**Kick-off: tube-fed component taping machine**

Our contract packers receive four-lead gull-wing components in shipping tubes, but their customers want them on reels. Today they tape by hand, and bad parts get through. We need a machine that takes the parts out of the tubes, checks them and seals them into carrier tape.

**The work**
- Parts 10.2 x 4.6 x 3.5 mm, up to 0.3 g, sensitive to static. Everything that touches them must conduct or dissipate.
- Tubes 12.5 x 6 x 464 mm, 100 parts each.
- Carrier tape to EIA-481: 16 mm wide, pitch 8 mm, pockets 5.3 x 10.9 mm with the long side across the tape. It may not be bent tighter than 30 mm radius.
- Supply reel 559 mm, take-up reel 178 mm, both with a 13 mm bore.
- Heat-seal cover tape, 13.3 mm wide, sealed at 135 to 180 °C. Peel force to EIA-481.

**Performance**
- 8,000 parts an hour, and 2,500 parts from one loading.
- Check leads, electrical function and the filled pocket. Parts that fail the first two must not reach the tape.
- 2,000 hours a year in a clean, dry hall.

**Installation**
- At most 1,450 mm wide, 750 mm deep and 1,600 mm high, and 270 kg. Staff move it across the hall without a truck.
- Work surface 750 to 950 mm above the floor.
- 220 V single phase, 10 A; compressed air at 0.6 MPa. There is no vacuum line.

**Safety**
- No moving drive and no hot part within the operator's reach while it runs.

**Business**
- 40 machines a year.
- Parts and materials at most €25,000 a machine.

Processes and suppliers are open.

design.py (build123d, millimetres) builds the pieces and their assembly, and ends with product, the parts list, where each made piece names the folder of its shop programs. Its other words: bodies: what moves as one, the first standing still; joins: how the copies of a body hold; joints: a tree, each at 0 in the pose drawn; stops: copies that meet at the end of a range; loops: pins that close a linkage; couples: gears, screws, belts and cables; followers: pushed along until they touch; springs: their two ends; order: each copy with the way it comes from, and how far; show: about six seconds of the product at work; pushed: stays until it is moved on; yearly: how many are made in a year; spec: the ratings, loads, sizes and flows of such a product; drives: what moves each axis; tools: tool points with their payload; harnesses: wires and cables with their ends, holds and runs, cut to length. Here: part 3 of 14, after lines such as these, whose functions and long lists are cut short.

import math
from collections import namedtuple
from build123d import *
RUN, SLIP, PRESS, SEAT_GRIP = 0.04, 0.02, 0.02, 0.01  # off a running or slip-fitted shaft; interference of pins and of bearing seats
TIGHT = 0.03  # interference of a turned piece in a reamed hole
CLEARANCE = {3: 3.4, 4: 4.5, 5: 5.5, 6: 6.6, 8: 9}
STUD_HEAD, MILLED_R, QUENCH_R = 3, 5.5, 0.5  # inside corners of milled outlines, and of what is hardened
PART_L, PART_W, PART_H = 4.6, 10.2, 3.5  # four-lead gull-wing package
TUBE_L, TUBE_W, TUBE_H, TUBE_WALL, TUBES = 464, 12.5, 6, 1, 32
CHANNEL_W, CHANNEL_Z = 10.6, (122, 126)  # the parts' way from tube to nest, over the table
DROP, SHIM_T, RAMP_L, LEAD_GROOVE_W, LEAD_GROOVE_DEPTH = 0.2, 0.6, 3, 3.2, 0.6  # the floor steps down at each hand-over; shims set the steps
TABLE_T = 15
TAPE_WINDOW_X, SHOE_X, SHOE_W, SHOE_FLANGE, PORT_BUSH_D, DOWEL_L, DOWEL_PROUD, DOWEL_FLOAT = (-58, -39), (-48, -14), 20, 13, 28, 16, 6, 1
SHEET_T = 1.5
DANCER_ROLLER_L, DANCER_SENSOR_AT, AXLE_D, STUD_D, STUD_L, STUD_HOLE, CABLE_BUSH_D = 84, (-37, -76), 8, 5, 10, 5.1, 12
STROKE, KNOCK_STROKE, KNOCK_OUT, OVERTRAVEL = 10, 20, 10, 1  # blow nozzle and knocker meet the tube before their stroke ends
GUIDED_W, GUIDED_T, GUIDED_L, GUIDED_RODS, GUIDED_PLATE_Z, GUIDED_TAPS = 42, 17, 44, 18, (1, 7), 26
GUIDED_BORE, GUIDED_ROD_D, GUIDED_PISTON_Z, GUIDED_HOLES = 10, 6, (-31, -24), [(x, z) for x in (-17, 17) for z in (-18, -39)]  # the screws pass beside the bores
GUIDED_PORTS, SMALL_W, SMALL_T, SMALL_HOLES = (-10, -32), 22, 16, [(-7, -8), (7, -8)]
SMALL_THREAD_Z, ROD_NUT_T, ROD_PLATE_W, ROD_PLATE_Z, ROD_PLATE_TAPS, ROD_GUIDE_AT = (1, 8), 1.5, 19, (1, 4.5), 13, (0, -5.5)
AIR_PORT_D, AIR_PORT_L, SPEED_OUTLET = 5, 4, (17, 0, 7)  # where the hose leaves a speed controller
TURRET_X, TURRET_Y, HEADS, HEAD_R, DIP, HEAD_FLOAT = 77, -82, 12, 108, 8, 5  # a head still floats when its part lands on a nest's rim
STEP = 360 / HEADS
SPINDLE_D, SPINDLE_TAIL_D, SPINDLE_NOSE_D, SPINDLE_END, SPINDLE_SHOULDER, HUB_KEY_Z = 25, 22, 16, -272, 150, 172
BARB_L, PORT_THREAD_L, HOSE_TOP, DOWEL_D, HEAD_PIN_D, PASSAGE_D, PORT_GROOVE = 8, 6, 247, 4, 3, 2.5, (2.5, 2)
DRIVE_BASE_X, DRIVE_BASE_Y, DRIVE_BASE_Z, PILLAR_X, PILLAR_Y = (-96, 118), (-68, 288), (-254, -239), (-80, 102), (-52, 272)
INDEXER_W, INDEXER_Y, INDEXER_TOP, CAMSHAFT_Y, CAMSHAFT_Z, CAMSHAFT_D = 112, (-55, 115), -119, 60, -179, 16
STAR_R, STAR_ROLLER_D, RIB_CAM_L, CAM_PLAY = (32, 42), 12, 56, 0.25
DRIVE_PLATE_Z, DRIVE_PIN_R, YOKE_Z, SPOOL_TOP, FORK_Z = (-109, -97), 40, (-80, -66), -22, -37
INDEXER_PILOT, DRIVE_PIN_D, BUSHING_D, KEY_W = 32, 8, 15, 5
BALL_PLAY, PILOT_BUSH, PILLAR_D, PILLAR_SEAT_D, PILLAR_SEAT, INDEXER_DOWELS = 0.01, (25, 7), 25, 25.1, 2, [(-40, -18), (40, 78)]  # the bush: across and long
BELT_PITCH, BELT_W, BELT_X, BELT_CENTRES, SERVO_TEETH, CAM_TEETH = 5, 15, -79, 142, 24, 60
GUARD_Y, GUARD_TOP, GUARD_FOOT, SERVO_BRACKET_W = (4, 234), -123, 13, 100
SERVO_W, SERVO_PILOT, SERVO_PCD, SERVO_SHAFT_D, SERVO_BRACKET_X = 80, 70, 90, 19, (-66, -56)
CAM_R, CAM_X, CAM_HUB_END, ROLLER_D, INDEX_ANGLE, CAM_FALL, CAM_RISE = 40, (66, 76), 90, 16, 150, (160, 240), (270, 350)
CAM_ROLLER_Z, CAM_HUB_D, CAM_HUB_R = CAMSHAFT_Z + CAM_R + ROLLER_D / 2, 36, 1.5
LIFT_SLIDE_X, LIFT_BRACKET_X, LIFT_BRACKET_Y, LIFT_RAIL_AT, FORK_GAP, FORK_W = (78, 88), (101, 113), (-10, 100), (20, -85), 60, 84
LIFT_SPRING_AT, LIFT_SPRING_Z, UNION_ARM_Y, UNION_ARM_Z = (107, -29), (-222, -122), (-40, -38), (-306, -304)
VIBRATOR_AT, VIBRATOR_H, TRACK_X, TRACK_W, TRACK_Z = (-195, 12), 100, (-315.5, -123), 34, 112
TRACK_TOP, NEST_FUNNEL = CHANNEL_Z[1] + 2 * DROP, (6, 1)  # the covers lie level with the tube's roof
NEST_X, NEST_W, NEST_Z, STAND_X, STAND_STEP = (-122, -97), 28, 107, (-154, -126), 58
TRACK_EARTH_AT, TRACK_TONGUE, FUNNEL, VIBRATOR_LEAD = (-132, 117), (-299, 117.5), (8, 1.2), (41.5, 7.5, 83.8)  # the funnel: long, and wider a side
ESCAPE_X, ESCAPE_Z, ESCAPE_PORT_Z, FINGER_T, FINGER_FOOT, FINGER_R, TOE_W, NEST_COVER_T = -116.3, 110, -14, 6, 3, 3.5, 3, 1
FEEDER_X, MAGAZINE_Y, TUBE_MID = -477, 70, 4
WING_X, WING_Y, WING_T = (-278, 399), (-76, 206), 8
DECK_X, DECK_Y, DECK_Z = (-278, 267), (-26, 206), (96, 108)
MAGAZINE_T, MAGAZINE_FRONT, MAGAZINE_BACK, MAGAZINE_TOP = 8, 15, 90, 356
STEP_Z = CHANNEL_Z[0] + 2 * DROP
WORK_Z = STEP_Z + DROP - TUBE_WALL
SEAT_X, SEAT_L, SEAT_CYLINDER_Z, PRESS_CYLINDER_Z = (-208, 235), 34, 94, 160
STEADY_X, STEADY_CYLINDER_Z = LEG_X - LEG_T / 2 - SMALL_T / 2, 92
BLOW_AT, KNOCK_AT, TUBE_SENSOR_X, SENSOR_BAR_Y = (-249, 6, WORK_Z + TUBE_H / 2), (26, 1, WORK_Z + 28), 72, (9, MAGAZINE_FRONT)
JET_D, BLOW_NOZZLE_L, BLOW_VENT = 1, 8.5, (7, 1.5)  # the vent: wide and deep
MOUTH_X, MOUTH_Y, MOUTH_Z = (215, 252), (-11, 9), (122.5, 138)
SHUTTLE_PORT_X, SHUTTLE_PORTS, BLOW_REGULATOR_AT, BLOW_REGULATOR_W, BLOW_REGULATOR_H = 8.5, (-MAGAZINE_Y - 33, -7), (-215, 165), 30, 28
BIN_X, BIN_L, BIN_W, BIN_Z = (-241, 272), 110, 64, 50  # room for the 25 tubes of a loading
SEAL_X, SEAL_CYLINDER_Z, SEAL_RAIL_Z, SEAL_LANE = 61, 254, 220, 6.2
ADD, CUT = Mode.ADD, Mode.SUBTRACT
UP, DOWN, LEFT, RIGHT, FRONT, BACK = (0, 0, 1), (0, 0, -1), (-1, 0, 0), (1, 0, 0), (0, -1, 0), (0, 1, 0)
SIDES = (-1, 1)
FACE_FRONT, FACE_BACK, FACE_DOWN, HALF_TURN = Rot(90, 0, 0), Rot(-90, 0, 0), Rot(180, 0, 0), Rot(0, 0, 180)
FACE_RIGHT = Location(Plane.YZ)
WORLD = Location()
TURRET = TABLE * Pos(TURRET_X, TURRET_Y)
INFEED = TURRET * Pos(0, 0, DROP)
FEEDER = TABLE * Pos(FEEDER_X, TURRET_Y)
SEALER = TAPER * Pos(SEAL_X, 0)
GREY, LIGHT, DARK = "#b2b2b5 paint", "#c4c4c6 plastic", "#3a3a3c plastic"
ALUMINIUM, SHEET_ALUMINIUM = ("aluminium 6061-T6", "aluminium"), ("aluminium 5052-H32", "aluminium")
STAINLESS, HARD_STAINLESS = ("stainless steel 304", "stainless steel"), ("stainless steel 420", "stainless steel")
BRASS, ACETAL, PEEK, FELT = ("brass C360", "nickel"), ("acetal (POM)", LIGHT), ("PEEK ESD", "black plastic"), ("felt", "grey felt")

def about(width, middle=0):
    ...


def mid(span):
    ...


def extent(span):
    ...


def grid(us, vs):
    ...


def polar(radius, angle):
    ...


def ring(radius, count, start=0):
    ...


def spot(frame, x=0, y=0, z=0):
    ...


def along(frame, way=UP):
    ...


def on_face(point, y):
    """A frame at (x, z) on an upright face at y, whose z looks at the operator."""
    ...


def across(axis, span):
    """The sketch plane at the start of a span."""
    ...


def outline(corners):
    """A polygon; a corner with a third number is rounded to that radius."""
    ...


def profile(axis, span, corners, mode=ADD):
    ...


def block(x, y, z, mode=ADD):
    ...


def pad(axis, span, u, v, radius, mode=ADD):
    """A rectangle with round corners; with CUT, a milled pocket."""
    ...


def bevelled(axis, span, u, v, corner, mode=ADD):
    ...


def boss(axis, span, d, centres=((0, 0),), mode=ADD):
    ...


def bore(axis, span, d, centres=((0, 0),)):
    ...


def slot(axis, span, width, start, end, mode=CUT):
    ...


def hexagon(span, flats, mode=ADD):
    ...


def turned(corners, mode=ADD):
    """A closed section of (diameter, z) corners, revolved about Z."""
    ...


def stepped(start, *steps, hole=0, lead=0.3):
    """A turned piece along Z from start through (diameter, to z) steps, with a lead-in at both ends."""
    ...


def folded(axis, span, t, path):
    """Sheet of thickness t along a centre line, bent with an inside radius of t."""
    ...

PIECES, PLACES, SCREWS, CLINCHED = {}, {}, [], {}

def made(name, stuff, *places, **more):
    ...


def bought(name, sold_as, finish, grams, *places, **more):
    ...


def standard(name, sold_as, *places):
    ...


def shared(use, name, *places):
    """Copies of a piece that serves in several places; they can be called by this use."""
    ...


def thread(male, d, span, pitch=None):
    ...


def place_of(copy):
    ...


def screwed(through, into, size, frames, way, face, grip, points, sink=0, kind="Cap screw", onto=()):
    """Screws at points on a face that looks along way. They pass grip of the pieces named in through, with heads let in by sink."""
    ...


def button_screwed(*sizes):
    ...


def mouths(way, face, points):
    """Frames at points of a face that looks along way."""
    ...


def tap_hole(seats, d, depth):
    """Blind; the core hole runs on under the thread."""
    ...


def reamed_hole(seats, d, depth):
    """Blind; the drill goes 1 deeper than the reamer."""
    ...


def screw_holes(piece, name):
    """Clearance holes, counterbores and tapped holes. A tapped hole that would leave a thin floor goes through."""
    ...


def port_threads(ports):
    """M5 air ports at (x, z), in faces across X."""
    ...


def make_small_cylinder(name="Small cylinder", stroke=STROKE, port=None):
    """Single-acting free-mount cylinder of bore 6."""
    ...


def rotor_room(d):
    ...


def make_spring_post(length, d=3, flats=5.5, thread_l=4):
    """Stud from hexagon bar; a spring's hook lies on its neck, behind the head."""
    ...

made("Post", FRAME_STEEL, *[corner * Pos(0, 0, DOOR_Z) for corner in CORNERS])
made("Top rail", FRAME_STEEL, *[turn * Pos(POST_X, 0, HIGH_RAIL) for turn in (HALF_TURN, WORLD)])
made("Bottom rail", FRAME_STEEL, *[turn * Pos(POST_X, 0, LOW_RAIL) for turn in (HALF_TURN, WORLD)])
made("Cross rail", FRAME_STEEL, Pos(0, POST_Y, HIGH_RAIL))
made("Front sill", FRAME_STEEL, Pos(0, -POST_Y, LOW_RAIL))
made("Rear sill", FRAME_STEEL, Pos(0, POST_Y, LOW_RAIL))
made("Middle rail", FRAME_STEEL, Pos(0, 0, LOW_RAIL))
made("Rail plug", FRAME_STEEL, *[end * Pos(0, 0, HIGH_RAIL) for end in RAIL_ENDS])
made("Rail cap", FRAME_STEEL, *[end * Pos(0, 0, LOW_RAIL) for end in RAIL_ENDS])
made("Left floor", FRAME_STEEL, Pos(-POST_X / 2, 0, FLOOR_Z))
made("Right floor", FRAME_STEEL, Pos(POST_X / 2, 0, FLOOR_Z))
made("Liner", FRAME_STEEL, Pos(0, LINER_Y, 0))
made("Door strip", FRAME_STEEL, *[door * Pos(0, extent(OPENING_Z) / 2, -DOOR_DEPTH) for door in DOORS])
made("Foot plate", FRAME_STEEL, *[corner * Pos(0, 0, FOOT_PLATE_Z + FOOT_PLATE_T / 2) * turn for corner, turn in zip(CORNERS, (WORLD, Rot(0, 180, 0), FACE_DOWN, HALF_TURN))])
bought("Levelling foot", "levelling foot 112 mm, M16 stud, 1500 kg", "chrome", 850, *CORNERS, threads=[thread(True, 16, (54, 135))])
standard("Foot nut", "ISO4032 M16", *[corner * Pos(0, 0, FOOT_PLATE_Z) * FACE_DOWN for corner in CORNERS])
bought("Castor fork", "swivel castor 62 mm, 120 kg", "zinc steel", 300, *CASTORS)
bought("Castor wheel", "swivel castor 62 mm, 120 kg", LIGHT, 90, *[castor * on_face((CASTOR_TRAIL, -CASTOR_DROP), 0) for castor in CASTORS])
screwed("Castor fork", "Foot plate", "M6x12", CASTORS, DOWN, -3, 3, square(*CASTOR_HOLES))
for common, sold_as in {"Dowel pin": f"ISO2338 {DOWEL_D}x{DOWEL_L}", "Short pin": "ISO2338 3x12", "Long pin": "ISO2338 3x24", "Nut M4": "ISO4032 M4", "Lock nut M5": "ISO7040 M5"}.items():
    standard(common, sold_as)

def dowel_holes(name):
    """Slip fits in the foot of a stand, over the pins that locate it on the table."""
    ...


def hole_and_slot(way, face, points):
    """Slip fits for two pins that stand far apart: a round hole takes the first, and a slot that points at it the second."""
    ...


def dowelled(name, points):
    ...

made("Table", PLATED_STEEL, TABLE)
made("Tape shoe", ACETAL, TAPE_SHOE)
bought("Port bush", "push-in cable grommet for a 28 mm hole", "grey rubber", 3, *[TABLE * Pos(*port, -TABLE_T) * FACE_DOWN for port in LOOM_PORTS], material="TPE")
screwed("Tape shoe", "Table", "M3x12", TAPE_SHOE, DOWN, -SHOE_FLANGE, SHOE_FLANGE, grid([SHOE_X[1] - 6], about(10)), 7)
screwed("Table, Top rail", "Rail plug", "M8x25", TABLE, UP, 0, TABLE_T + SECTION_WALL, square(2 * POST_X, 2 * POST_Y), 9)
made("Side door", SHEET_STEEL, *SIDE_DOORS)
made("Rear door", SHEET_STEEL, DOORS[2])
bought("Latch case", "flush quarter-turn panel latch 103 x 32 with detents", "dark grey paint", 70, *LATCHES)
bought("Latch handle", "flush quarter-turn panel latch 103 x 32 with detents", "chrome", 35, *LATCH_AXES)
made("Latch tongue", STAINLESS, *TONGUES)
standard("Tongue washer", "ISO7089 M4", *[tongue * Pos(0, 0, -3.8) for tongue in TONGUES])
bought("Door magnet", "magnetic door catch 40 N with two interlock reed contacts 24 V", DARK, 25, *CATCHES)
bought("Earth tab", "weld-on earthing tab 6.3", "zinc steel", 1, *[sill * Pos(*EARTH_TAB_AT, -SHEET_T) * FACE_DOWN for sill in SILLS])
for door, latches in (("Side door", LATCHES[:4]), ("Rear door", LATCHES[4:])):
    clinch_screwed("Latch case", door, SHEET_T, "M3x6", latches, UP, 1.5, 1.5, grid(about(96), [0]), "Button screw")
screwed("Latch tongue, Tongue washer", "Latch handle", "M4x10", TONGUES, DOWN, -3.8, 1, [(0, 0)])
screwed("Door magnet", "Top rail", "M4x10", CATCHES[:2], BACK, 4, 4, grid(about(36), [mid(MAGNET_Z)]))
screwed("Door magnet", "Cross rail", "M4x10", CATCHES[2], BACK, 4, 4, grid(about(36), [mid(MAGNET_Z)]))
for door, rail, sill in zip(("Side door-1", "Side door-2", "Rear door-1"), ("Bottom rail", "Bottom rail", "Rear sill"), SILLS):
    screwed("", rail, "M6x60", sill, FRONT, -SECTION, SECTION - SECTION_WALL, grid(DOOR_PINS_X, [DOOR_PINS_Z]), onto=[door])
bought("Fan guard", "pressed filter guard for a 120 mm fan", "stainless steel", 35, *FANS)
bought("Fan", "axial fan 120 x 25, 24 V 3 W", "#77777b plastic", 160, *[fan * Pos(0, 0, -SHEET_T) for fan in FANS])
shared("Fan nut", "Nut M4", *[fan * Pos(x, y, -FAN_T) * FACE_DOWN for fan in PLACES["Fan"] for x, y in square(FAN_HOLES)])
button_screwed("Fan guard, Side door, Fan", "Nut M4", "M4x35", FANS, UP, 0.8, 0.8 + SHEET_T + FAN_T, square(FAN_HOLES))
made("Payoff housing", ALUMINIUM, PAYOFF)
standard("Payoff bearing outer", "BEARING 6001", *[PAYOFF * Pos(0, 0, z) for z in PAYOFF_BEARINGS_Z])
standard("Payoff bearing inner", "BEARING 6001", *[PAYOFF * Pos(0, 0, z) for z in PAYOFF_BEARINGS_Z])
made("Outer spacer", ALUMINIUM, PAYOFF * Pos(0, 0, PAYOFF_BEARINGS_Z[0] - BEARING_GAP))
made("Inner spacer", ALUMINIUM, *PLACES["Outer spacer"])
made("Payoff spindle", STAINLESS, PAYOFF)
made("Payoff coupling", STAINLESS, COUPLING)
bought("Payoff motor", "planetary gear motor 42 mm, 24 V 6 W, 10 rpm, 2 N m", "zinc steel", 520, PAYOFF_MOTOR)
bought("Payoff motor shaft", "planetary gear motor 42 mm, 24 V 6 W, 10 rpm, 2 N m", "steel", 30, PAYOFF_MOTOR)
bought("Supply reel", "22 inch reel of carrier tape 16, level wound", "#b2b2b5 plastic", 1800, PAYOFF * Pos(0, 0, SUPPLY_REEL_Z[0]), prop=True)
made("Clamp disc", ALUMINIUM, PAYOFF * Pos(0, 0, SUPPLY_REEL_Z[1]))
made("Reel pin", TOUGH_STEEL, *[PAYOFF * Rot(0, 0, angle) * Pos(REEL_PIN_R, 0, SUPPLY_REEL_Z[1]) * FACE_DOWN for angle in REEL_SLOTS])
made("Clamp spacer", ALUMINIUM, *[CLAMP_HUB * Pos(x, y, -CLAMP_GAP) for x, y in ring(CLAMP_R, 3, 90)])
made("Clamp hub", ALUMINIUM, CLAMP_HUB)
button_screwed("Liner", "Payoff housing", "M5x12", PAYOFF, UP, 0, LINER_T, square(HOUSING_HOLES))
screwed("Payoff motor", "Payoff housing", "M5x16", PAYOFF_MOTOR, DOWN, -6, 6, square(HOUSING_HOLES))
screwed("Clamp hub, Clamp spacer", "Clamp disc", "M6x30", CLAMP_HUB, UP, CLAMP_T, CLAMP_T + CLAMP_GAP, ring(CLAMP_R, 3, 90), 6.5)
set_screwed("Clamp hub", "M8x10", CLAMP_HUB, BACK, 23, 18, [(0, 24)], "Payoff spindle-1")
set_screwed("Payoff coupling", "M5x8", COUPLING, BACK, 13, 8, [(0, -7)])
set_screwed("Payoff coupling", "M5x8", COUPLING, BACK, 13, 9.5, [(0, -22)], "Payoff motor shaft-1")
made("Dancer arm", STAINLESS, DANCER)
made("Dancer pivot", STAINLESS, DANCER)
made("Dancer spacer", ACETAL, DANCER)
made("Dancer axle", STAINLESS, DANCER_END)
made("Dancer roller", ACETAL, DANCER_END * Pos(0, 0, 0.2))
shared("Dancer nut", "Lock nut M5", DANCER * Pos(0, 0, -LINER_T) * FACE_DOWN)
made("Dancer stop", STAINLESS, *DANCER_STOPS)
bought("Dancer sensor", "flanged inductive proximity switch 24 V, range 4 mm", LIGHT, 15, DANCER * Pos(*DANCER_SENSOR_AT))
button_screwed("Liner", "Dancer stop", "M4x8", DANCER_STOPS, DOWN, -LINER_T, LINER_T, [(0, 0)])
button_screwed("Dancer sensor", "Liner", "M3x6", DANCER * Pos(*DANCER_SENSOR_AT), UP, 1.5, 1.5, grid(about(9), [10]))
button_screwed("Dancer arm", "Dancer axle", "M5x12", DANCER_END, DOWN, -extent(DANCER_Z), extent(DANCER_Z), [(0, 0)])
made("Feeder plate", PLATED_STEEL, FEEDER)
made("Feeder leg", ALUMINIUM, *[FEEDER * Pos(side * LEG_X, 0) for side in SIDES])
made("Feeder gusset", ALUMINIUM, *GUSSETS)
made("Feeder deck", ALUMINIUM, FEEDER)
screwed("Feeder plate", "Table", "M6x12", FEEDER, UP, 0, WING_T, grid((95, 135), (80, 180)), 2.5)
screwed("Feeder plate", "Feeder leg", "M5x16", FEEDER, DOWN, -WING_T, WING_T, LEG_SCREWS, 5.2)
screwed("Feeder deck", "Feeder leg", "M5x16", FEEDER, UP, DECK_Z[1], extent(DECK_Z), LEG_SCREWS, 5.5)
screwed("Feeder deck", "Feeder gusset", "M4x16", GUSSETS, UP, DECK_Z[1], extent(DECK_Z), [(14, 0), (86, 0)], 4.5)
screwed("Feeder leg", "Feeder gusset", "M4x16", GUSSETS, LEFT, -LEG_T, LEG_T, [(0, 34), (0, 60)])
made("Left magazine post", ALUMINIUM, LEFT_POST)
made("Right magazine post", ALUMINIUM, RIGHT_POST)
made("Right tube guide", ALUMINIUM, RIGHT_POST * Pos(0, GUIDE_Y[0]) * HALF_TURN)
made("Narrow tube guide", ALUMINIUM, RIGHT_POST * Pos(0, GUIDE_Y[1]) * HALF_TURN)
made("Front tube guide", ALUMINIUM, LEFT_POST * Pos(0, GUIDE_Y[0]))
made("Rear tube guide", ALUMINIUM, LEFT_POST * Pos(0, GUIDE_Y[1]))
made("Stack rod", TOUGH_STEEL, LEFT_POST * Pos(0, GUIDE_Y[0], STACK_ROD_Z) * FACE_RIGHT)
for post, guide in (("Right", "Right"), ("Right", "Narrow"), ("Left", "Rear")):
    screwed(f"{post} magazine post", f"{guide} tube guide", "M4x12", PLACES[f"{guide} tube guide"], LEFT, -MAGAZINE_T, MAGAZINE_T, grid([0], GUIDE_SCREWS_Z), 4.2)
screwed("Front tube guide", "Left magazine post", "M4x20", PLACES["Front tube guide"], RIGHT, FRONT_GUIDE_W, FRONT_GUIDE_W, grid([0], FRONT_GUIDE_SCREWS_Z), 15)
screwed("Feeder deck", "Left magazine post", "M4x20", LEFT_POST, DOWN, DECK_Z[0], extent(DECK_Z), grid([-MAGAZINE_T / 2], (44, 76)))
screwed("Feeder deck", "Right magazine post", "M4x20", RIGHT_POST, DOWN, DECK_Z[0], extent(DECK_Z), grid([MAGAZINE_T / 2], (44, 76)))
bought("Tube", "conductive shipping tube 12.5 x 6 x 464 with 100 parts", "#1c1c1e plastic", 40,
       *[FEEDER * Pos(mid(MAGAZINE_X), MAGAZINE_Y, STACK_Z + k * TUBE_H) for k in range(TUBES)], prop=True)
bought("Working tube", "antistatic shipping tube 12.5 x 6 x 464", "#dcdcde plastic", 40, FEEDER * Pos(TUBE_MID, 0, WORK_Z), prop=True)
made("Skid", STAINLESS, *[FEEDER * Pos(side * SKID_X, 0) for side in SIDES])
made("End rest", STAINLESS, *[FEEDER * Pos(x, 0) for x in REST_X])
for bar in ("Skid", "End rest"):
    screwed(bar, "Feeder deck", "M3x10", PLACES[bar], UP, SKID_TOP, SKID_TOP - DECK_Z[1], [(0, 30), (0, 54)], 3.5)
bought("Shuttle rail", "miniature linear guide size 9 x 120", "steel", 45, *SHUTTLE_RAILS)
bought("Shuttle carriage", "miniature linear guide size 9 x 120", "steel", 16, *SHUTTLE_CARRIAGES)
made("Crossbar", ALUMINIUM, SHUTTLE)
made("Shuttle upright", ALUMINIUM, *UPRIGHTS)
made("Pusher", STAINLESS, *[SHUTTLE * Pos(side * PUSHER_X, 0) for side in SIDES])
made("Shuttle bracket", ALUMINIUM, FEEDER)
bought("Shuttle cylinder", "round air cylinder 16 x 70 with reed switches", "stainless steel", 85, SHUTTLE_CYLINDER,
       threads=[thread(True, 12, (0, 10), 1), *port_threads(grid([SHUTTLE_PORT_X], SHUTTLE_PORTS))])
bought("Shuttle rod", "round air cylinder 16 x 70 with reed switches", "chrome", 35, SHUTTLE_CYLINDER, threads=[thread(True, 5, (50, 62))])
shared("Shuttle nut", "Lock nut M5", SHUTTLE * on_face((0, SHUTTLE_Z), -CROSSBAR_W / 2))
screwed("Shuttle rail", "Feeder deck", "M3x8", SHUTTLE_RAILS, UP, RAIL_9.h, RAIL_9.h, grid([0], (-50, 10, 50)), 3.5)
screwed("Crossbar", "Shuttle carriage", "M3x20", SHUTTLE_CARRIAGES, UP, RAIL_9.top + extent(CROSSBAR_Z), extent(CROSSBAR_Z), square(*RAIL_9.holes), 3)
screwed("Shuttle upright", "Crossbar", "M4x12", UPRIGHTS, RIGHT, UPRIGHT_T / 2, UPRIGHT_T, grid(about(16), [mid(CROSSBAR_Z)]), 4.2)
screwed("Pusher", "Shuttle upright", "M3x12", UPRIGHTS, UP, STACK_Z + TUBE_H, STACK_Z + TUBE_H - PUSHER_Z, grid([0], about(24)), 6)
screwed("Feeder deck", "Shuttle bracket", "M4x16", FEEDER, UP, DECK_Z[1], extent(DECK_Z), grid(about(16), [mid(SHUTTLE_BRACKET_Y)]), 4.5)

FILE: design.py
def make_steady():
    """Carries the working tube between the seats."""
    top = WORK_Z - STEADY_CYLINDER_Z - STROKE - 1
    with BuildPart() as steady:
        turned([(0, 0), (10, 0), (10, 7), (24, top - 4), (24, top - 0.5), (23, top), (0, top)])
        tap_hole(mouths(DOWN, 0, [(0, 0)]), 3, extent(SMALL_THREAD_Z) + 1)
        bore("Z", (top - 1, top), 10)
    return steady.part


def make_blow_riser():
    with BuildPart() as riser:
        block((DECK_X[0], BLOW_AT[0]), about(SMALL_W, BLOW_AT[1]), (DECK_Z[1], BLOW_AT[2] - SMALL_T / 2))
        screw_holes(riser, "Blow riser")
    return riser.part


def make_blow_nozzle():
    """Its face, on x = 0, docks on the tube's far end. The vent keeps pressure from building up, so the jet alone drives the parts: about 0.15 N at 0.15 MPa."""
    with BuildPart() as nozzle:
        block((-BLOW_NOZZLE_L, 0), (-8, 12), (-7, 8))
        block((-BLOW_VENT[1], 0), about(BLOW_VENT[0]), (-7, 8), CUT)
        bore("X", (-BLOW_NOZZLE_L, 0), 3, [(BLOW_AT[1], 0)])
        bore("X", (-5, 0), JET_D)
        bore("Z", (-2, 8), PASSAGE_D, [(-5, 0)])
        bore("Z", (3, 8), 3, [(-5, 0)])
    return nozzle.part


def make_blow_regulator():
    """Stands behind the magazine, knob up and gauge to the left; the air comes in from under the deck."""
    side, dial = -BLOW_REGULATOR_W / 2, [(0, BLOW_REGULATOR_H / 2)]
    with BuildPart() as regulator:
        pad("Z", (0, BLOW_REGULATOR_H), about(BLOW_REGULATOR_W), about(BLOW_REGULATOR_W), 2)
        stepped(BLOW_REGULATOR_H - 1, (17, 40), (21, 56), lead=1)
        bore("Z", (42, 56), 2, ring(11, 12))
        boss("X", (side - 12, side), 26, dial)
        bore("X", (side - 12, side - 11), 23, dial)
        screw_holes(regulator, "Blow regulator")
    return regulator.part


OUT = Pos(0, 0, STROKE)
SEAT_Z, PAD_TOP = SEAT_CYLINDER_Z + STROKE + GUIDED_PLATE_Z[1] + SHIM_T, PRESS_CYLINDER_Z - STROKE - GUIDED_PLATE_Z[1]
SEATS = [FEEDER * Pos(x, 0) for x in SEAT_X]
SEAT_CYLINDERS = [seat * Pos(0, 0, SEAT_CYLINDER_Z) for seat in SEATS]
PRESS_CYLINDER = SEATS[0] * Pos(0, MAGAZINE_FRONT - GUIDED_T / 2, PRESS_CYLINDER_Z) * Rot(0, 180, 0)
SEAL_CYLINDER = SEALER * Pos(0, 0, SEAL_CYLINDER_Z) * Rot(0, 180, 0)
STEADY_CYLINDERS = [FEEDER * Pos(side * STEADY_X, 0, STEADY_CYLINDER_Z) * Rot(0, 0, -90 * side) for side in SIDES]
BLOW_CYLINDER, KNOCK_CYLINDER = FEEDER * Pos(*BLOW_AT) * FACE_RIGHT, FEEDER * Pos(*KNOCK_AT) * Rot(0, 180, 0)
BLOW_NOZZLE = FEEDER * Pos(TUBE_MID - TUBE_L / 2, 0, BLOW_AT[2])
TUBE_SENSOR = FEEDER * on_face((TUBE_SENSOR_X, 150), SENSOR_BAR_Y[0])
bought("Guided cylinder", "twin-rod air cylinder 10 x 10 with reed switches", "aluminium", 80, *SEAT_CYLINDERS, PRESS_CYLINDER, SEAL_CYLINDER,
       threads=port_threads(grid(about(GUIDED_W), GUIDED_PORTS)))
bought("Guided rod", "twin-rod air cylinder 10 x 10 with reed switches", "steel", 25, *[at * OUT for at in (*SEAT_CYLINDERS, PRESS_CYLINDER)], SEAL_CYLINDER)
bought("Small cylinder", "free-mount air cylinder 6 x 10, non-rotating, spring return", "aluminium", 25, *STEADY_CYLINDERS, BLOW_CYLINDER)
bought("Small rod", "free-mount air cylinder 6 x 10, non-rotating, spring return", "chrome", 4,
       *[at * OUT for at in (*STEADY_CYLINDERS, BLOW_CYLINDER * Pos(0, 0, -OVERTRAVEL))], threads=[thread(True, 3, SMALL_THREAD_Z)])
bought("Knock cylinder", "free-mount air cylinder 6 x 20 with bumper, spring return", "aluminium", 33, KNOCK_CYLINDER)
bought("Knock rod", "free-mount air cylinder 6 x 20 with bumper, spring return", "chrome", 5, KNOCK_CYLINDER * Pos(0, 0, KNOCK_OUT))
made("Seat bracket", ALUMINIUM, *SEATS)
made("Seat shim", STAINLESS, *[seat * Pos(0, 0, SEAT_Z - SHIM_T) for seat in SEATS])
made("Tail seat", STAINLESS, SEATS[0])
made("Mouth seat", STAINLESS, SEATS[1])
made("Press pad", ALUMINIUM, SEATS[0])
made("Tube mouth", STAINLESS, FEEDER)
made("Mouth bracket", ALUMINIUM, FEEDER)
made("Sensor bar", ALUMINIUM, FEEDER)
bought("Tube sensor", "diffuse photoelectric sensor 24 V", LIGHT, 15, TUBE_SENSOR)
made("Steady", ALUMINIUM, *[at * OUT * Pos(0, 0, 1) for at in STEADY_CYLINDERS])
made("Blow riser", ALUMINIUM, FEEDER)
made("Blow nozzle", ALUMINIUM, BLOW_NOZZLE)
standard("Rod nut", "ISO4035 M3", BLOW_NOZZLE * Pos(-BLOW_NOZZLE_L - ROD_NUT_T, BLOW_AT[1]) * FACE_RIGHT)  # locks the nozzle once its jet points into the tube
bought("Blow regulator", "miniature air regulator with gauge and push-in ports, 0.02 to 0.4 MPa", "#77777b plastic", 70, FEEDER * Pos(*BLOW_REGULATOR_AT, DECK_Z[1]))
THROTTLED = {  # cylinder; x and z of its ports; the ways, in the machine, that their hoses leave
    "shuttle": ("Shuttle cylinder-1", SHUTTLE_PORT_X, SHUTTLE_PORTS, (FRONT, DOWN)),
    "tail seat": ("Guided cylinder-1", -GUIDED_W / 2, GUIDED_PORTS[::-1], (BACK, BACK)),
    "mouth seat": ("Guided cylinder-2", -GUIDED_W / 2, GUIDED_PORTS[::-1], (BACK, BACK)),
    "tube press": ("Guided cylinder-3", GUIDED_W / 2, GUIDED_PORTS[::-1], (FRONT, FRONT)),
    "seal": ("Guided cylinder-4", -GUIDED_W / 2, GUIDED_PORTS[::-1], ((0, 2, -3), DOWN)),
}
bought("Speed controller", "meter-out elbow speed controller M5 for hose 4", "nickel", 6, threads=[thread(True, AIR_PORT_D, (1 - AIR_PORT_L, 0))])
for name, (cylinder, x, ports, ways) in THROTTLED.items():
    frame = place_of(cylinder)
    shared(f"{name} throttle", "Speed controller", *[Location(Plane(spot(frame, x, 0, z), way, along(frame, (x, 0, 0)))) for z, way in zip(ports, ways)])
screwed("Blow regulator", "Feeder deck", "M3x30", PLACES["Blow regulator"], UP, BLOW_REGULATOR_H, BLOW_REGULATOR_H, [(11, -11), (-11, 11)], 4)
screwed("Feeder deck", "Seat bracket", "M4x16", SEATS, UP, DECK_Z[1], extent(DECK_Z), grid(about(28), [17]), 4.5)
screwed("Guided cylinder", "Seat bracket", "M3x20", SEAT_CYLINDERS, FRONT, -GUIDED_T / 2, GUIDED_T, GUIDED_HOLES, 3.2)
screwed("Guided cylinder", "Left magazine post", "M3x20", PRESS_CYLINDER, FRONT, -GUIDED_T / 2, GUIDED_T, GUIDED_HOLES, 3.2)
for seat, at in zip(("Tail seat", "Mouth seat"), SEATS):
    button_screwed(f"{seat}, Seat shim", "Guided rod", "M3x8", at, UP, STEP_Z, STEP_Z - SEAT_Z + SHIM_T, grid(about(GUIDED_TAPS), [0]), 7.8)
screwed("Press pad", "Guided rod", "M3x12", SEATS[0], DOWN, MOUTH_Z[0], PAD_TOP - MOUTH_Z[0], grid(about(GUIDED_TAPS), [MAGAZINE_FRONT - GUIDED_T / 2]), 13)
screwed("Mouth bracket, Sensor bar", "Right magazine post", "M4x20", FEEDER, FRONT, MOUTH_Y[1] - 7, 13, grid([231], (156, 169)))
screwed("Mouth bracket", "Tube mouth", "M3x12", FEEDER, UP, MOUTH_Z[1] + 10, 10, grid(about(26, mid(MOUTH_X)), [-5]), 3.5)
screwed("Tube sensor", "Sensor bar", "M3x10", TUBE_SENSOR, UP, 8, 8, grid(about(18), [0]), 3.2)
screwed("Knock cylinder", "Sensor bar", "M3x20", KNOCK_CYLINDER, FRONT, -SMALL_T / 2, SMALL_T, SMALL_HOLES)
screwed("Small cylinder", "Feeder leg", "M3x25", STEADY_CYLINDERS, FRONT, -SMALL_T / 2, SMALL_T, SMALL_HOLES)
screwed("Small cylinder, Blow riser", "Feeder deck", "M3x30", BLOW_CYLINDER, BACK, SMALL_T / 2, BLOW_AT[2] + SMALL_T / 2 - DECK_Z[1], SMALL_HOLES)

def tube_bin(name, hand):
    """A trough for empty tubes; its high end wall stands at x = 0."""
    half, rim = SHEET_T / 2, DECK_Z[1] - BIN_Z
    with BuildPart() as trough:
        folded("X", (hand * (2 * SHEET_T + 0.5), hand * BIN_L), SHEET_T, [(half - BIN_W, rim), (half - BIN_W, half), (-half, half), (-half, rim)])
        folded("Y", about(BIN_W - 4 * SHEET_T - 1, -BIN_W / 2), SHEET_T, [(hand * half, rim + 23), (hand * half, half), (hand * BIN_L, half)])
        screw_holes(trough, name)
    return trough.part


def make_left_bin():
    return tube_bin("Left bin", 1)


def make_right_bin():
    return tube_bin("Right bin", -1)


for trough, x, hand in zip(("Left bin", "Right bin"), BIN_X, (1, -1)):
    made(trough, STAINLESS, FEEDER * Pos(x, DECK_Y[0], BIN_Z))
    button_screwed(trough, "Feeder deck", "M4x8", PLACES[trough], FRONT, -SHEET_T, SHEET_T, grid((hand * 35, hand * 100), [mid(DECK_Z) - BIN_Z]))


# Infeed track and escapement

def make_vibrator():
    """Linear feeder: base, counterweight under its side covers, leaf springs and top bar."""
    with BuildPart() as vibrator:
        pad("Z", (0, 17), (-47, 39), about(64), 3)
        profile("Y", about(40), [(-33, 17), (34, 17), (34, VIBRATOR_H), (-33, VIBRATOR_H), (-33, 90), (-6, 88, 4), (-6, 62, 4), (-33, 62)])
        profile("Y", about(30), [(-22, 62), (-19, 62), (-14, 90), (-17, 90)])
        pad("Z", (VIBRATOR_LEAD[2], VIBRATOR_LEAD[2] + 12), (30, VIBRATOR_LEAD[0] + 5), about(10, VIBRATOR_LEAD[1]), 3)  # cable gland
        screw_holes(vibrator, "Vibrator")
    return vibrator.part


def make_track_shim():
    """Chosen from sheets of 0.3 to 1, so that the parts step down from the track into the nest."""
    with BuildPart() as shim:
        pad("Z", (0, SHIM_T), about(66), (-20, 14), 2)
        screw_holes(shim, "Track shim")
    return shim.part


def make_track_carrier():
    with BuildPart() as carrier:
        pad("Z", (VIBRATOR_H + SHIM_T, TRACK_Z + DROP), (-258, -149), (-TRACK_W / 2, 26), 2)
        screw_holes(carrier, "Track carrier")
    return carrier.part


def hard_channel(x, width, z, funnel):
    """For hardened pieces, without sharp corners: the part's body rests on a land, and its leads hang free over a groove at each side. It begins with a funnel and a ramp."""
    with BuildPart() as channel:
        block(x, about(width - LEAD_GROOVE_W), z)
        fillet(channel.edges().filter_by(Axis.Y).group_by(Axis.Z)[0], QUENCH_R)
        for y in about(width - LEAD_GROOVE_W):
            slot("Z", (z[0] - LEAD_GROOVE_DEPTH, z[1]), LEAD_GROOVE_W, (x[0], y), (x[1], y), ADD)
            slot("Z", (z[0] - LEAD_GROOVE_DEPTH, z[1]), LEAD_GROOVE_W, (x[0], y + math.copysign(funnel[1], y)), (x[0] + funnel[0], y), ADD)
        fillet(channel.edges().group_by(Axis.Z)[0], QUENCH_R)
    add(channel.part, mode=CUT)
    profile("Y", about(width - LEAD_GROOVE_W), [(x[0], z[0] - LEAD_GROOVE_DEPTH), (x[0] + RAMP_L, z[0]), (x[0], z[0])], CUT)


def make_infeed_track():
    with BuildPart() as track:
        block(TRACK_X, about(TRACK_W), (TRACK_Z, TRACK_TOP))
        hard_channel((TRACK_X[0] - 1, TRACK_X[1] + 1), CHANNEL_W, (CHANNEL_Z[0], TRACK_TOP), FUNNEL)
        profile("Y", about(TRACK_W), [(TRACK_X[0], TRACK_Z), (TRACK_TONGUE[0], TRACK_Z), (*TRACK_TONGUE, QUENCH_R), (TRACK_X[0], TRACK_TONGUE[1])], CUT)  # reaches over the seat
        tap_hole(mouths(BACK, TRACK_W / 2, [TRACK_EARTH_AT]), 3, 6)
        screw_holes(track, "Infeed track")
    return track.part


def make_infeed_cover():
    with BuildPart() as cover:
        pad("Z", (0, SHEET_T), about(extent(TRACK_X)), (1.5 - COVER_SCREW_Y, TRACK_W / 2 - COVER_SCREW_Y), 1)
        screw_holes(cover, "Infeed cover")
    return cover.part


def make_nest_stand():
    with BuildPart() as stand:
        profile("Y", about(NEST_W), [(STAND_X[0], 0), (NEST_X[1], 0), (NEST_X[1], NEST_Z), (STAND_X[1], NEST_Z), (STAND_X[1], STAND_STEP, MILLED_R), (STAND_X[0], STAND_STEP)])
        dowel_holes("Nest stand")
        screw_holes(stand, "Nest stand")
    return stand.part


def make_pick_nest():
    """The channel ends at a stop, with the first part under the nozzle."""
    stop = PART_L / 2 - HEAD_R
    with BuildPart() as nest:
        block(NEST_X, about(NEST_W), (NEST_Z, CHANNEL_Z[1] + 1))
        hard_channel((NEST_X[0] - 1, stop), CHANNEL_W, (CHANNEL_Z[0], CHANNEL_Z[1] + 1), NEST_FUNNEL)
        bore("Y", (0, NEST_W / 2), 3, [(-HEAD_R, mid(CHANNEL_Z))])
        screw_holes(nest, "Pick nest")
    return nest.part


def make_nest_cover():
    """Roofs the queue up to the first part."""
    with BuildPart() as cover:
        pad("Z", (0, NEST_COVER_T), (NEST_X[0], -HEAD_R - PART_L / 2 - 0.5), about(NEST_W), 1)
        pad("Z", (0, NEST_COVER_T), about(FINGER_T + 1, ESCAPE_X), about(TOE_W + 1), 0.5, CUT)
        screw_holes(cover, "Nest cover")
    return cover.part


def make_escapement_finger():
    """Air draws its toe down on the moulded bodies behind the first part, clear of their leads. Two screws clamp its foot to the rod's plate, with the toe set in its window."""
    near, far = about(TOE_W, (NEST_W + SMALL_T) / 2)
    toe = CHANNEL_Z[0] + PART_H - 0.5 - ESCAPE_Z - ROD_PLATE_Z[1]
    arm, top = toe + 5.5, toe + 9.5
    with BuildPart() as finger:
        profile("X", about(FINGER_T), [(-8, 0), (4, 0), (4, arm, FINGER_R), (near, arm, FINGER_R), (near, toe), (far, toe),
                                       (far, top, 2), (-4, top, 2), (-4, FINGER_FOOT, FINGER_R), (-8, FINGER_FOOT)])
        block(about(ROD_PLATE_W + 1), about(8), (0, FINGER_FOOT))
        screw_holes(finger, "Escapement finger")
    return finger.part


def make_escapement_cylinder():
    with BuildPart() as body:
        add(make_small_cylinder("Escapement cylinder", port=ESCAPE_PORT_Z))
        bore("Z", (-STROKE - 12, 0), 3, [ROD_GUIDE_AT])
    return body.part


def make_escapement_rod():
    """A guide pin keeps its tool plate from turning."""
    with BuildPart() as rod:
        stepped(-STROKE - 12, (6 - RUN, -STROKE - 6), (4 - RUN, ROD_PLATE_Z[1]))
        boss("Z", (-STROKE - 10, ROD_PLATE_Z[0]), 3 - RUN, [ROD_GUIDE_AT])
        bevelled("Z", ROD_PLATE_Z, about(ROD_PLATE_W), (-SMALL_T / 2, 4), 1)
        screw_holes(rod, "Escapement rod")
    return rod.part


def make_bonding_stud():
    with BuildPart() as stud:
        stepped(-4, (3, 8))
        for span in ((0, 2), (4, 6.4)):
            hexagon(span, 5.5)
    return stud.part


def make_fibre_head():
    with BuildPart() as head:
        stepped(-6, (3, 0), (2.5, 9))
        hexagon((0, 2), 5)
    return head.part


VIBRATOR, ESCAPE_CYLINDER, COVER_SCREW_Y = TURRET * Pos(*VIBRATOR_AT), TURRET * Pos(ESCAPE_X, -(NEST_W + SMALL_T) / 2, ESCAPE_Z), 11.5
INFEED_COVERS = [INFEED * Pos(mid(TRACK_X), 0, TRACK_TOP) * turn * Pos(0, COVER_SCREW_Y) for turn in (HALF_TURN, WORLD)]
bought("Vibrator", "linear vibratory feeder 220 V 15 W, potted coil with sheathed cable", GREY, 1500, VIBRATOR)
made("Track shim", STAINLESS, VIBRATOR * Pos(0, 0, VIBRATOR_H))
made("Track carrier", (ALUMINIUM[0], "nickel"), TURRET)  # plated, so that the track earths it
made("Infeed track", HARD_STAINLESS, INFEED)
bought("Bonding stud", "screw-in earthing stud M3 with nut", "nickel", 1, INFEED * on_face(TRACK_EARTH_AT, TRACK_W / 2) * Rot(0, 180, 0), threads=[thread(True, 3, (-4, 0))])
made("Infeed cover", STAINLESS, *INFEED_COVERS)
made("Nest stand", ALUMINIUM, TURRET)
made("Pick nest", HARD_STAINLESS, TURRET)
made("Nest cover", STAINLESS, TURRET * Pos(0, 0, CHANNEL_Z[1] + 1))
bought("Escapement cylinder", "free-mount air cylinder 6 x 10 with guided tool plate, spring extend", "aluminium", 25, ESCAPE_CYLINDER)
bought("Escapement rod", "free-mount air cylinder 6 x 10 with guided tool plate, spring extend", "chrome", 7, ESCAPE_CYLINDER)
made("Escapement finger", PEEK, ESCAPE_CYLINDER * Pos(0, 0, ROD_PLATE_Z[1]))
FIBRE_HEAD = ("diffuse fibre sensor head M3", "nickel", 0.8)
bought("Fibre head", *FIBRE_HEAD, TURRET * Pos(-HEAD_R, NEST_W / 2, mid(CHANNEL_Z)) * FACE_BACK, threads=[thread(True, 3, (-6, 0))])
screwed("Vibrator, Feeder plate", "Table", "M5x25", VIBRATOR, UP, 17, 17 + WING_T, grid((-39, 28), about(52)), 6)
screwed("Track carrier, Track shim", "Vibrator", "M4x12", VIBRATOR, UP, TRACK_Z + DROP, TRACK_Z + DROP - VIBRATOR_H, [(0, 0), (24, 0)], 6)
screwed("Infeed track", "Track carrier", "M3x12", INFEED, UP, TRACK_TOP, TRACK_TOP - TRACK_Z, grid((-248, -158), about(2 * COVER_SCREW_Y)), 8)
button_screwed("Infeed cover", "Infeed track", "M3x6", INFEED_COVERS, UP, SHEET_T, SHEET_T, grid((-72, 0, 72), [0]))
dowelled("Nest stand", grid((STAND_X[1] - 6, NEST_X[1] - 7), [0]))
screwed("Nest stand", "Table", "M5x40", TURRET, UP, STAND_STEP, STAND_STEP, grid([-143], about(14)), 26)
screwed("Pick nest", "Nest stand", "M3x20", TURRET, UP, CHANNEL_Z[1] + 1, CHANNEL_Z[1] + 1 - NEST_Z, grid([-101.3], about(19)), 6)
screwed("Escapement cylinder", "Nest stand", "M3x25", ESCAPE_CYLINDER, FRONT, -SMALL_T / 2, SMALL_T, SMALL_HOLES)
button_screwed("Escapement finger", "Escapement rod", "M3x6", PLACES["Escapement finger"], UP, FINGER_FOOT, FINGER_FOOT, grid(about(ROD_PLATE_TAPS), [0]))
button_screwed("Nest cover", "Pick nest", "M3x6", PLACES["Nest cover"], UP, NEST_COVER_T, NEST_COVER_T, grid([ESCAPE_X], about(20)))


# Turret drive

def shaft_keyway(d, width, length, z):
    slot("X", (d / 2 - 0.6 * width, d), width, (0, z - (length - width) / 2), (0, z + (length - width) / 2))


def keyway_top(d, width):
    return d / 2 + 0.4 * width + 0.3


def hub_keyway(d, width, span):
    block((0, keyway_top(d, width)), about(width), span, CUT)


def key_in(frame, d, width, z):
    return frame * Pos(d / 2 - 0.6 * width, 0, z)


def make_drive_base():
    with BuildPart() as base:
        pad("Z", DRIVE_BASE_Z, DRIVE_BASE_X, DRIVE_BASE_Y, 8)
        bore("Z", DRIVE_BASE_Z, 36)
        hole_and_slot(UP, DRIVE_BASE_Z[1], INDEXER_DOWELS)
        bore("Z", (DRIVE_BASE_Z[1] - PILLAR_SEAT, DRIVE_BASE_Z[1]), PILLAR_SEAT_D, grid(PILLAR_X, PILLAR_Y))
        slot("Z", DRIVE_BASE_Z, 8, *grid(about(16, mid(LIFT_SLIDE_X)), [mid(UNION_ARM_Y)]))
        for x, y in SERVO_FOOT:
            slot("Z", DRIVE_BASE_Z, CLEARANCE[5], *grid([x], about(6, y)))  # the servo slides to tension the belt
        screw_holes(base, "Drive base")
    return base.part


def make_drive_guard():
    """A pan over the belt and both pulleys, screwed to the edge of the base."""
    face, rim, (front, back), top = DRIVE_BASE_X[0] - SHEET_T / 2, SERVO_BRACKET_X[0] - 0.5, GUARD_Y, GUARD_TOP
    corner = 1.5 * SHEET_T + 0.5
    with BuildPart() as guard:
        folded("Z", (DRIVE_BASE_Z[1] + 1, top - corner), SHEET_T, [(rim, front), (face, front), (face, back), (rim, back)])
        folded("Y", (front + corner, back - corner), SHEET_T, [(face, DRIVE_BASE_Z[0]), (face, top), (rim, top)])
        screw_holes(guard, "Drive guard")
    return guard.part


def make_guard_back():
    """Closes the pan beside the servo bracket, which keeps room to slide."""
    wall, foot = SERVO_BRACKET_X[0] + SHEET_T / 2, DRIVE_BASE_Z[1] + SHEET_T / 2
    with BuildPart() as back:
        folded("Y", (GUARD_Y[0], CAMSHAFT_Y + BELT_CENTRES - SERVO_BRACKET_W / 2 - 3), SHEET_T, [(wall, GUARD_TOP), (wall, foot), (SERVO_BRACKET_X[0] + GUARD_FOOT, foot)])
        bore("X", about(SHEET_T, wall), CAMSHAFT_D + 4, [(CAMSHAFT_Y, CAMSHAFT_Z)])
        screw_holes(back, "Guard back")
    return back.part


def make_drive_pillar():
    with BuildPart() as pillar:
        stepped(-PILLAR_SEAT, (PILLAR_D, PILLAR_SEAT - TABLE_T - DRIVE_BASE_Z[1]), lead=0.5)  # its ends stand in seats of base and table
        screw_holes(pillar, "Drive pillar")
    return pillar.part


def make_indexer_case():
    camshaft = [(CAMSHAFT_Y, CAMSHAFT_Z)]
    with BuildPart() as case:
        pad("X", about(INDEXER_W - 8), INDEXER_Y, (DRIVE_BASE_Z[1], INDEXER_TOP - 5), 6)
        boss("X", about(INDEXER_W), 64, camshaft)  # bearing caps
        boss("Z", (INDEXER_TOP - 5, INDEXER_TOP), 98)
        bore("X", about(INDEXER_W), CAMSHAFT_D + RUN, camshaft)
        bore("X", about(RIB_CAM_L + RUN), 72, camshaft)
        bore("Z", (DRIVE_BASE_Z[1], INDEXER_TOP), 36 + RUN)
        bore("Z", about(24 + RUN, CAMSHAFT_Z), 2 * STAR_R[1] + 6)
        reamed_hole(mouths(DOWN, DRIVE_BASE_Z[1], INDEXER_DOWELS), DOWEL_D - PRESS, DOWEL_L - DOWEL_PROUD)
        screw_holes(case, "Indexer case")
    return case.part


def cycloid(share):
    share = min(max(share, 0), 1)
    return share - math.sin(math.tau * share) / math.tau


def rib_section(angle, start):
    """What two neighbouring rollers leave of the cam's rib at an angle of the camshaft."""
    corners = []
    for side, r in ((-1, STAR_R[0] + 1), (-1, STAR_R[1] + 2), (1, STAR_R[1] + 2), (1, STAR_R[0] + 1)):
        roller = {turn: Vector(polar(1, start + STEP * (cycloid((angle + turn) / INDEX_ANGLE) + side / 2))) for turn in range(-24, 25)}
        inward = roller[0].rotate(Axis.Z, -90 * side)
        flank = roller[0] * r + inward * (STAR_ROLLER_D / 2)
        for _ in range(6):
            gap = min((Vector(CAMSHAFT_Y, 0) + (flank - Vector(CAMSHAFT_Y, 0)).rotate(Axis.Y, turn)).cross(axis).length for turn, axis in roller.items())
            flank += inward * ((STAR_ROLLER_D + CAM_PLAY) / 2 - gap)
        corners.append((CAMSHAFT_Y - flank.X, flank.Y))
    return Plane.XZ.rotated((0, 0, 180 - angle)) * outline(corners)


def make_indexer_input():
    """Roller gear cam: its rib moves the star on by one roller and then locks it; the preload is drawn as play."""
    with BuildPart() as shaft:
        stepped(BELT_X - 13, (CAMSHAFT_D, -RIB_CAM_L / 2), (56, RIB_CAM_L / 2), (CAMSHAFT_D, LIFT_BRACKET_X[0]), (8, 135), lead=0.5)
        Torus(CAMSHAFT_Y, STAR_R[1] + 1.5, mode=CUT)
        revolve(rib_section(0, 0), Axis.Z, 360 - INDEX_ANGLE)
        for start in (-STEP, 0):
            sections = [rib_section(k * INDEX_ANGLE / 15, start) for k in range(16)]
            for k in range(0, 15, 3):
                loft(sections[k:k + 4])
        for z in (BELT_X, CAM_KEY_X):
            shaft_keyway(CAMSHAFT_D, 5, 18, z)
    return shaft.part


def make_indexer_output():
    with BuildPart() as flange:
        stepped(DRIVE_BASE_Z[1] + 2, (36, CAMSHAFT_Z - 12), (48, CAMSHAFT_Z + 12), (36, INDEXER_TOP + 0.5), (80, DRIVE_PLATE_Z[0]), (INDEXER_PILOT - SLIP, DRIVE_PLATE_Z[0] + 4), hole=26)
        for d, span in ((5, (20, STAR_R[0])), (STAR_ROLLER_D, STAR_R)):
            with Locations(*[Rot(0, 0, (k + 0.5) * STEP) * Pos(mid(span), 0, CAMSHAFT_Z) * FACE_RIGHT for k in range(HEADS)]):
                Cylinder(d / 2, extent(span))
        screw_holes(flange, "Indexer output")
    return flange.part


def make_servo_bracket():
    y = CAMSHAFT_Y + BELT_CENTRES
    with BuildPart() as bracket:
        block(SERVO_BRACKET_X, about(SERVO_BRACKET_W, y), (DRIVE_BASE_Z[1], CAMSHAFT_Z + SERVO_BRACKET_W / 2))
        bore("X", SERVO_BRACKET_X, SERVO_PILOT, [(y, CAMSHAFT_Z)])
        screw_holes(bracket, "Servo bracket")
    return bracket.part


def make_servo_motor():
    with BuildPart() as motor:
        pad("Z", (-8, 0), about(SERVO_W), about(SERVO_W), 6)
        bevelled("Z", (-125, -8), about(SERVO_W), about(SERVO_W), 24)
        boss("Z", (-152, -125), 68)  # brake and encoder
        boss("Z", (0, 3), SERVO_PILOT - SLIP)
        for z in (-100, -138):
            block((30, 52), about(20), about(16, z))  # sockets
        rotor_room(SERVO_SHAFT_D)
        screw_holes(motor, "Servo motor")
    return motor.part


def make_servo_shaft():
    with BuildPart() as shaft:
        stepped(-20, (SERVO_SHAFT_D + 4, -4), (SERVO_SHAFT_D, 35), lead=0.5)
        shaft_keyway(SERVO_SHAFT_D, 6, 20, SERVO_BELT_Z)
    return shaft.part

def pulley_d(teeth):
    return round(teeth * BELT_PITCH / math.pi - 1.14, 1)


def make_pulley(name, teeth, shaft_d, key):
    d, width = pulley_d(teeth), BELT_W + 2
    with BuildPart() as pulley:
        boss("Z", about(width), d)
        bore("Z", about(width), 3.1, ring(d / 2 - 0.6, teeth))
        for side in SIDES:
            boss("Z", about(1.5, side * (width + 1.5) / 2), d + 6)
        bore("Z", about(width + 3), shaft_d)
        hub_keyway(shaft_d, key, about(width + 3))
        screw_holes(pulley, name)
    return pulley.part


def cam_flank(angles, falling):
    """Cycloidal flank: the roller's path, set in by the roller's radius."""
    points, way = [], -1 if falling else 1
    for k in range(17):
        s = k / 16
        radius = CAM_R + ROLLER_D / 2 - DIP * (not falling) + way * DIP * cycloid(s)
        rate = way * DIP * (1 - math.cos(math.tau * s)) / math.radians(extent(angles))
        bearing = 90 - angles[0] - s * extent(angles)
        points.append(Vector(polar(radius, bearing)) - Vector(polar(ROLLER_D / 2, bearing + math.degrees(math.atan2(rate, radius)))))
    return points


def cam_keyway():
    """Its corners are rounded over the key's top."""
    roof, half = keyway_top(CAMSHAFT_D, KEY_W) + 0.2, KEY_W / 2
    return [(0, -half), (roof, -half, QUENCH_R), (roof, half, QUENCH_R), (0, half)]


def make_lift_cam():
    """Holds the turret up while it indexes, and lets it dip once in the dwell."""
    fall, rise = cam_flank(CAM_FALL, True), cam_flank(CAM_RISE, False)
    with BuildPart() as cam:
        with BuildSketch(across("Z", CAM_X)):
            with BuildLine():
                Spline(*fall)
                ThreePointArc(fall[-1], polar(CAM_R - DIP, 90 - (CAM_FALL[1] + CAM_RISE[0]) / 2), rise[0])
                Spline(*rise)
                ThreePointArc(rise[-1], (CAM_R, 0), fall[0])
            make_face()
        extrude(amount=extent(CAM_X), dir=UP)
        boss("Z", (CAM_X[1], CAM_HUB_END), CAM_HUB_D)
        fillet(cam.edges().filter_by(GeomType.CIRCLE).group_by(SortBy.RADIUS)[0].sort_by(Axis.Z)[0], CAM_HUB_R)
        bore("Z", (CAM_X[0], CAM_HUB_END), CAMSHAFT_D)
        profile("Z", (CAM_X[0], CAM_HUB_END), cam_keyway(), CUT)
        screw_holes(cam, "Lift cam")
    return cam.part


def make_home_flag():
    with BuildPart() as flag:
        boss("Z", (0, SHEET_T), 56)
        bore("Z", (0, SHEET_T), CAMSHAFT_D + 0.3)
        block(about(4), (-30, -21), (0, SHEET_T), CUT)
        screw_holes(flag, "Home flag")
    return flag.part


def make_slot_sensor():
    with BuildPart() as sensor:
        block((-17, 0), about(25), (-8, 0))
        block((-17, -4), about(7), (0, 10))
        block((-13, -7.5), about(7), (1, 10), CUT)
        screw_holes(sensor, "Slot sensor")
    return sensor.part


def make_encoder():
    with BuildPart() as encoder:
        slot("Z", (0, 2), 12, (-24, 0), (24, 0), ADD)
        stepped(0, (38, 32), lead=1)
        bore("Z", (0, 24), 8 + RUN)
        screw_holes(encoder, "Encoder")
    return encoder.part


def make_lift_bracket():
    with BuildPart() as bracket:
        profile("X", LIFT_BRACKET_X, [(LIFT_BRACKET_Y[0], DRIVE_BASE_Z[1]), (LIFT_BRACKET_Y[1], DRIVE_BASE_Z[1]), (LIFT_BRACKET_Y[1], -140), (45, -30), (LIFT_BRACKET_Y[0], -30)])
        bore("X", LIFT_BRACKET_X, 22, [(CAMSHAFT_Y, CAMSHAFT_Z)])
        tap_hole(mouths(FRONT, LIFT_BRACKET_Y[0], [(LIFT_SPRING_AT[0], LIFT_SPRING_Z[0])]), STUD_D, STUD_L + 2)
        screw_holes(bracket, "Lift bracket")
    return bracket.part


def make_lift_slide():
    half, top, bottom = FORK_W / 2, FORK_Z + ROLLER_D / 2, CAM_ROLLER_Z - 10
    with BuildPart() as slide:
        profile("X", LIFT_SLIDE_X, [(-half + 4, top), (-half + 4, bottom, 4), (CAMSHAFT_Y + 10, bottom, 4), (CAMSHAFT_Y + 10, bottom + 22), (half, -95, 6), (half, top)])
        bore("X", LIFT_SLIDE_X, 6, [(CAMSHAFT_Y, CAM_ROLLER_Z)])
        bore("X", LIFT_SLIDE_X, STUD_D, [(LIFT_SPRING_AT[1], LIFT_SPRING_Z[1])])
        screw_holes(slide, "Lift slide")
    return slide.part


def make_lift_fork():
    with BuildPart() as fork:
        block((-10, LIFT_SLIDE_X[0]), about(FORK_W), about(ROLLER_D))
        slot("Z", about(ROLLER_D), FORK_GAP, (-20, 0), (12, 0))
        bore("Y", about(FORK_W), 6)
        screw_holes(fork, "Lift fork")
    return fork.part


def make_cam_roller():
    with BuildPart() as roller:
        stepped(-9, (6, 0), (11, 1), (ROLLER_D, 11.5))
        hexagon((8.5, 11.5), 3, CUT)
    return roller.part


def make_drive_plate():
    """Its bush runs on the spindle's tail, and so centres the indexer before the pillars' screws are drawn tight."""
    with BuildPart() as plate:
        stepped(DRIVE_PLATE_Z[0], (100, DRIVE_PLATE_Z[1]), hole=PILOT_BUSH[0], lead=0.5)
        bore("Z", (DRIVE_PLATE_Z[0], DRIVE_PLATE_Z[1] - PILOT_BUSH[1]), INDEXER_PILOT)
        bore("Z", DRIVE_PLATE_Z, DRIVE_PIN_D - TIGHT, DRIVE_PINS)
        screw_holes(plate, "Drive plate")
    return plate.part


def make_ball_bushing():
    with BuildPart() as bushing:
        slot("Z", (0, 5), 17, (-8, 0), (8, 0), ADD)
        boss("Z", (-19, 0), BUSHING_D)
        bore("Z", (-19, 5), DRIVE_PIN_D + BALL_PLAY)
        screw_holes(bushing, "Ball bushing")
    return bushing.part


def make_lift_spool():
    """The fork's rollers run between its collar and the lift washer; its flange slides on the drive pins."""
    low, high = GROOVE_Z
    with BuildPart() as spool:
        stepped(YOKE_Z[0], (106, YOKE_Z[1]), (40, low - 7), (FORK_GAP - 3, low), (35, high), hole=SPINDLE_TAIL_D, lead=0.5)
        bore("Z", YOKE_Z, BUSHING_D, DRIVE_PINS)
        screw_holes(spool, "Lift spool")
    return spool.part


def make_lift_washer():
    """Hardened; the spindle's shoulder stands on it."""
    with BuildPart() as washer:
        stepped(GROOVE_Z[1], (FORK_GAP - 3, SPOOL_TOP), hole=SPINDLE_TAIL_D, lead=0.5)
    return washer.part


def make_lift_spring_post():
    return make_spring_post(24.5, STUD_D, 8, STUD_L)
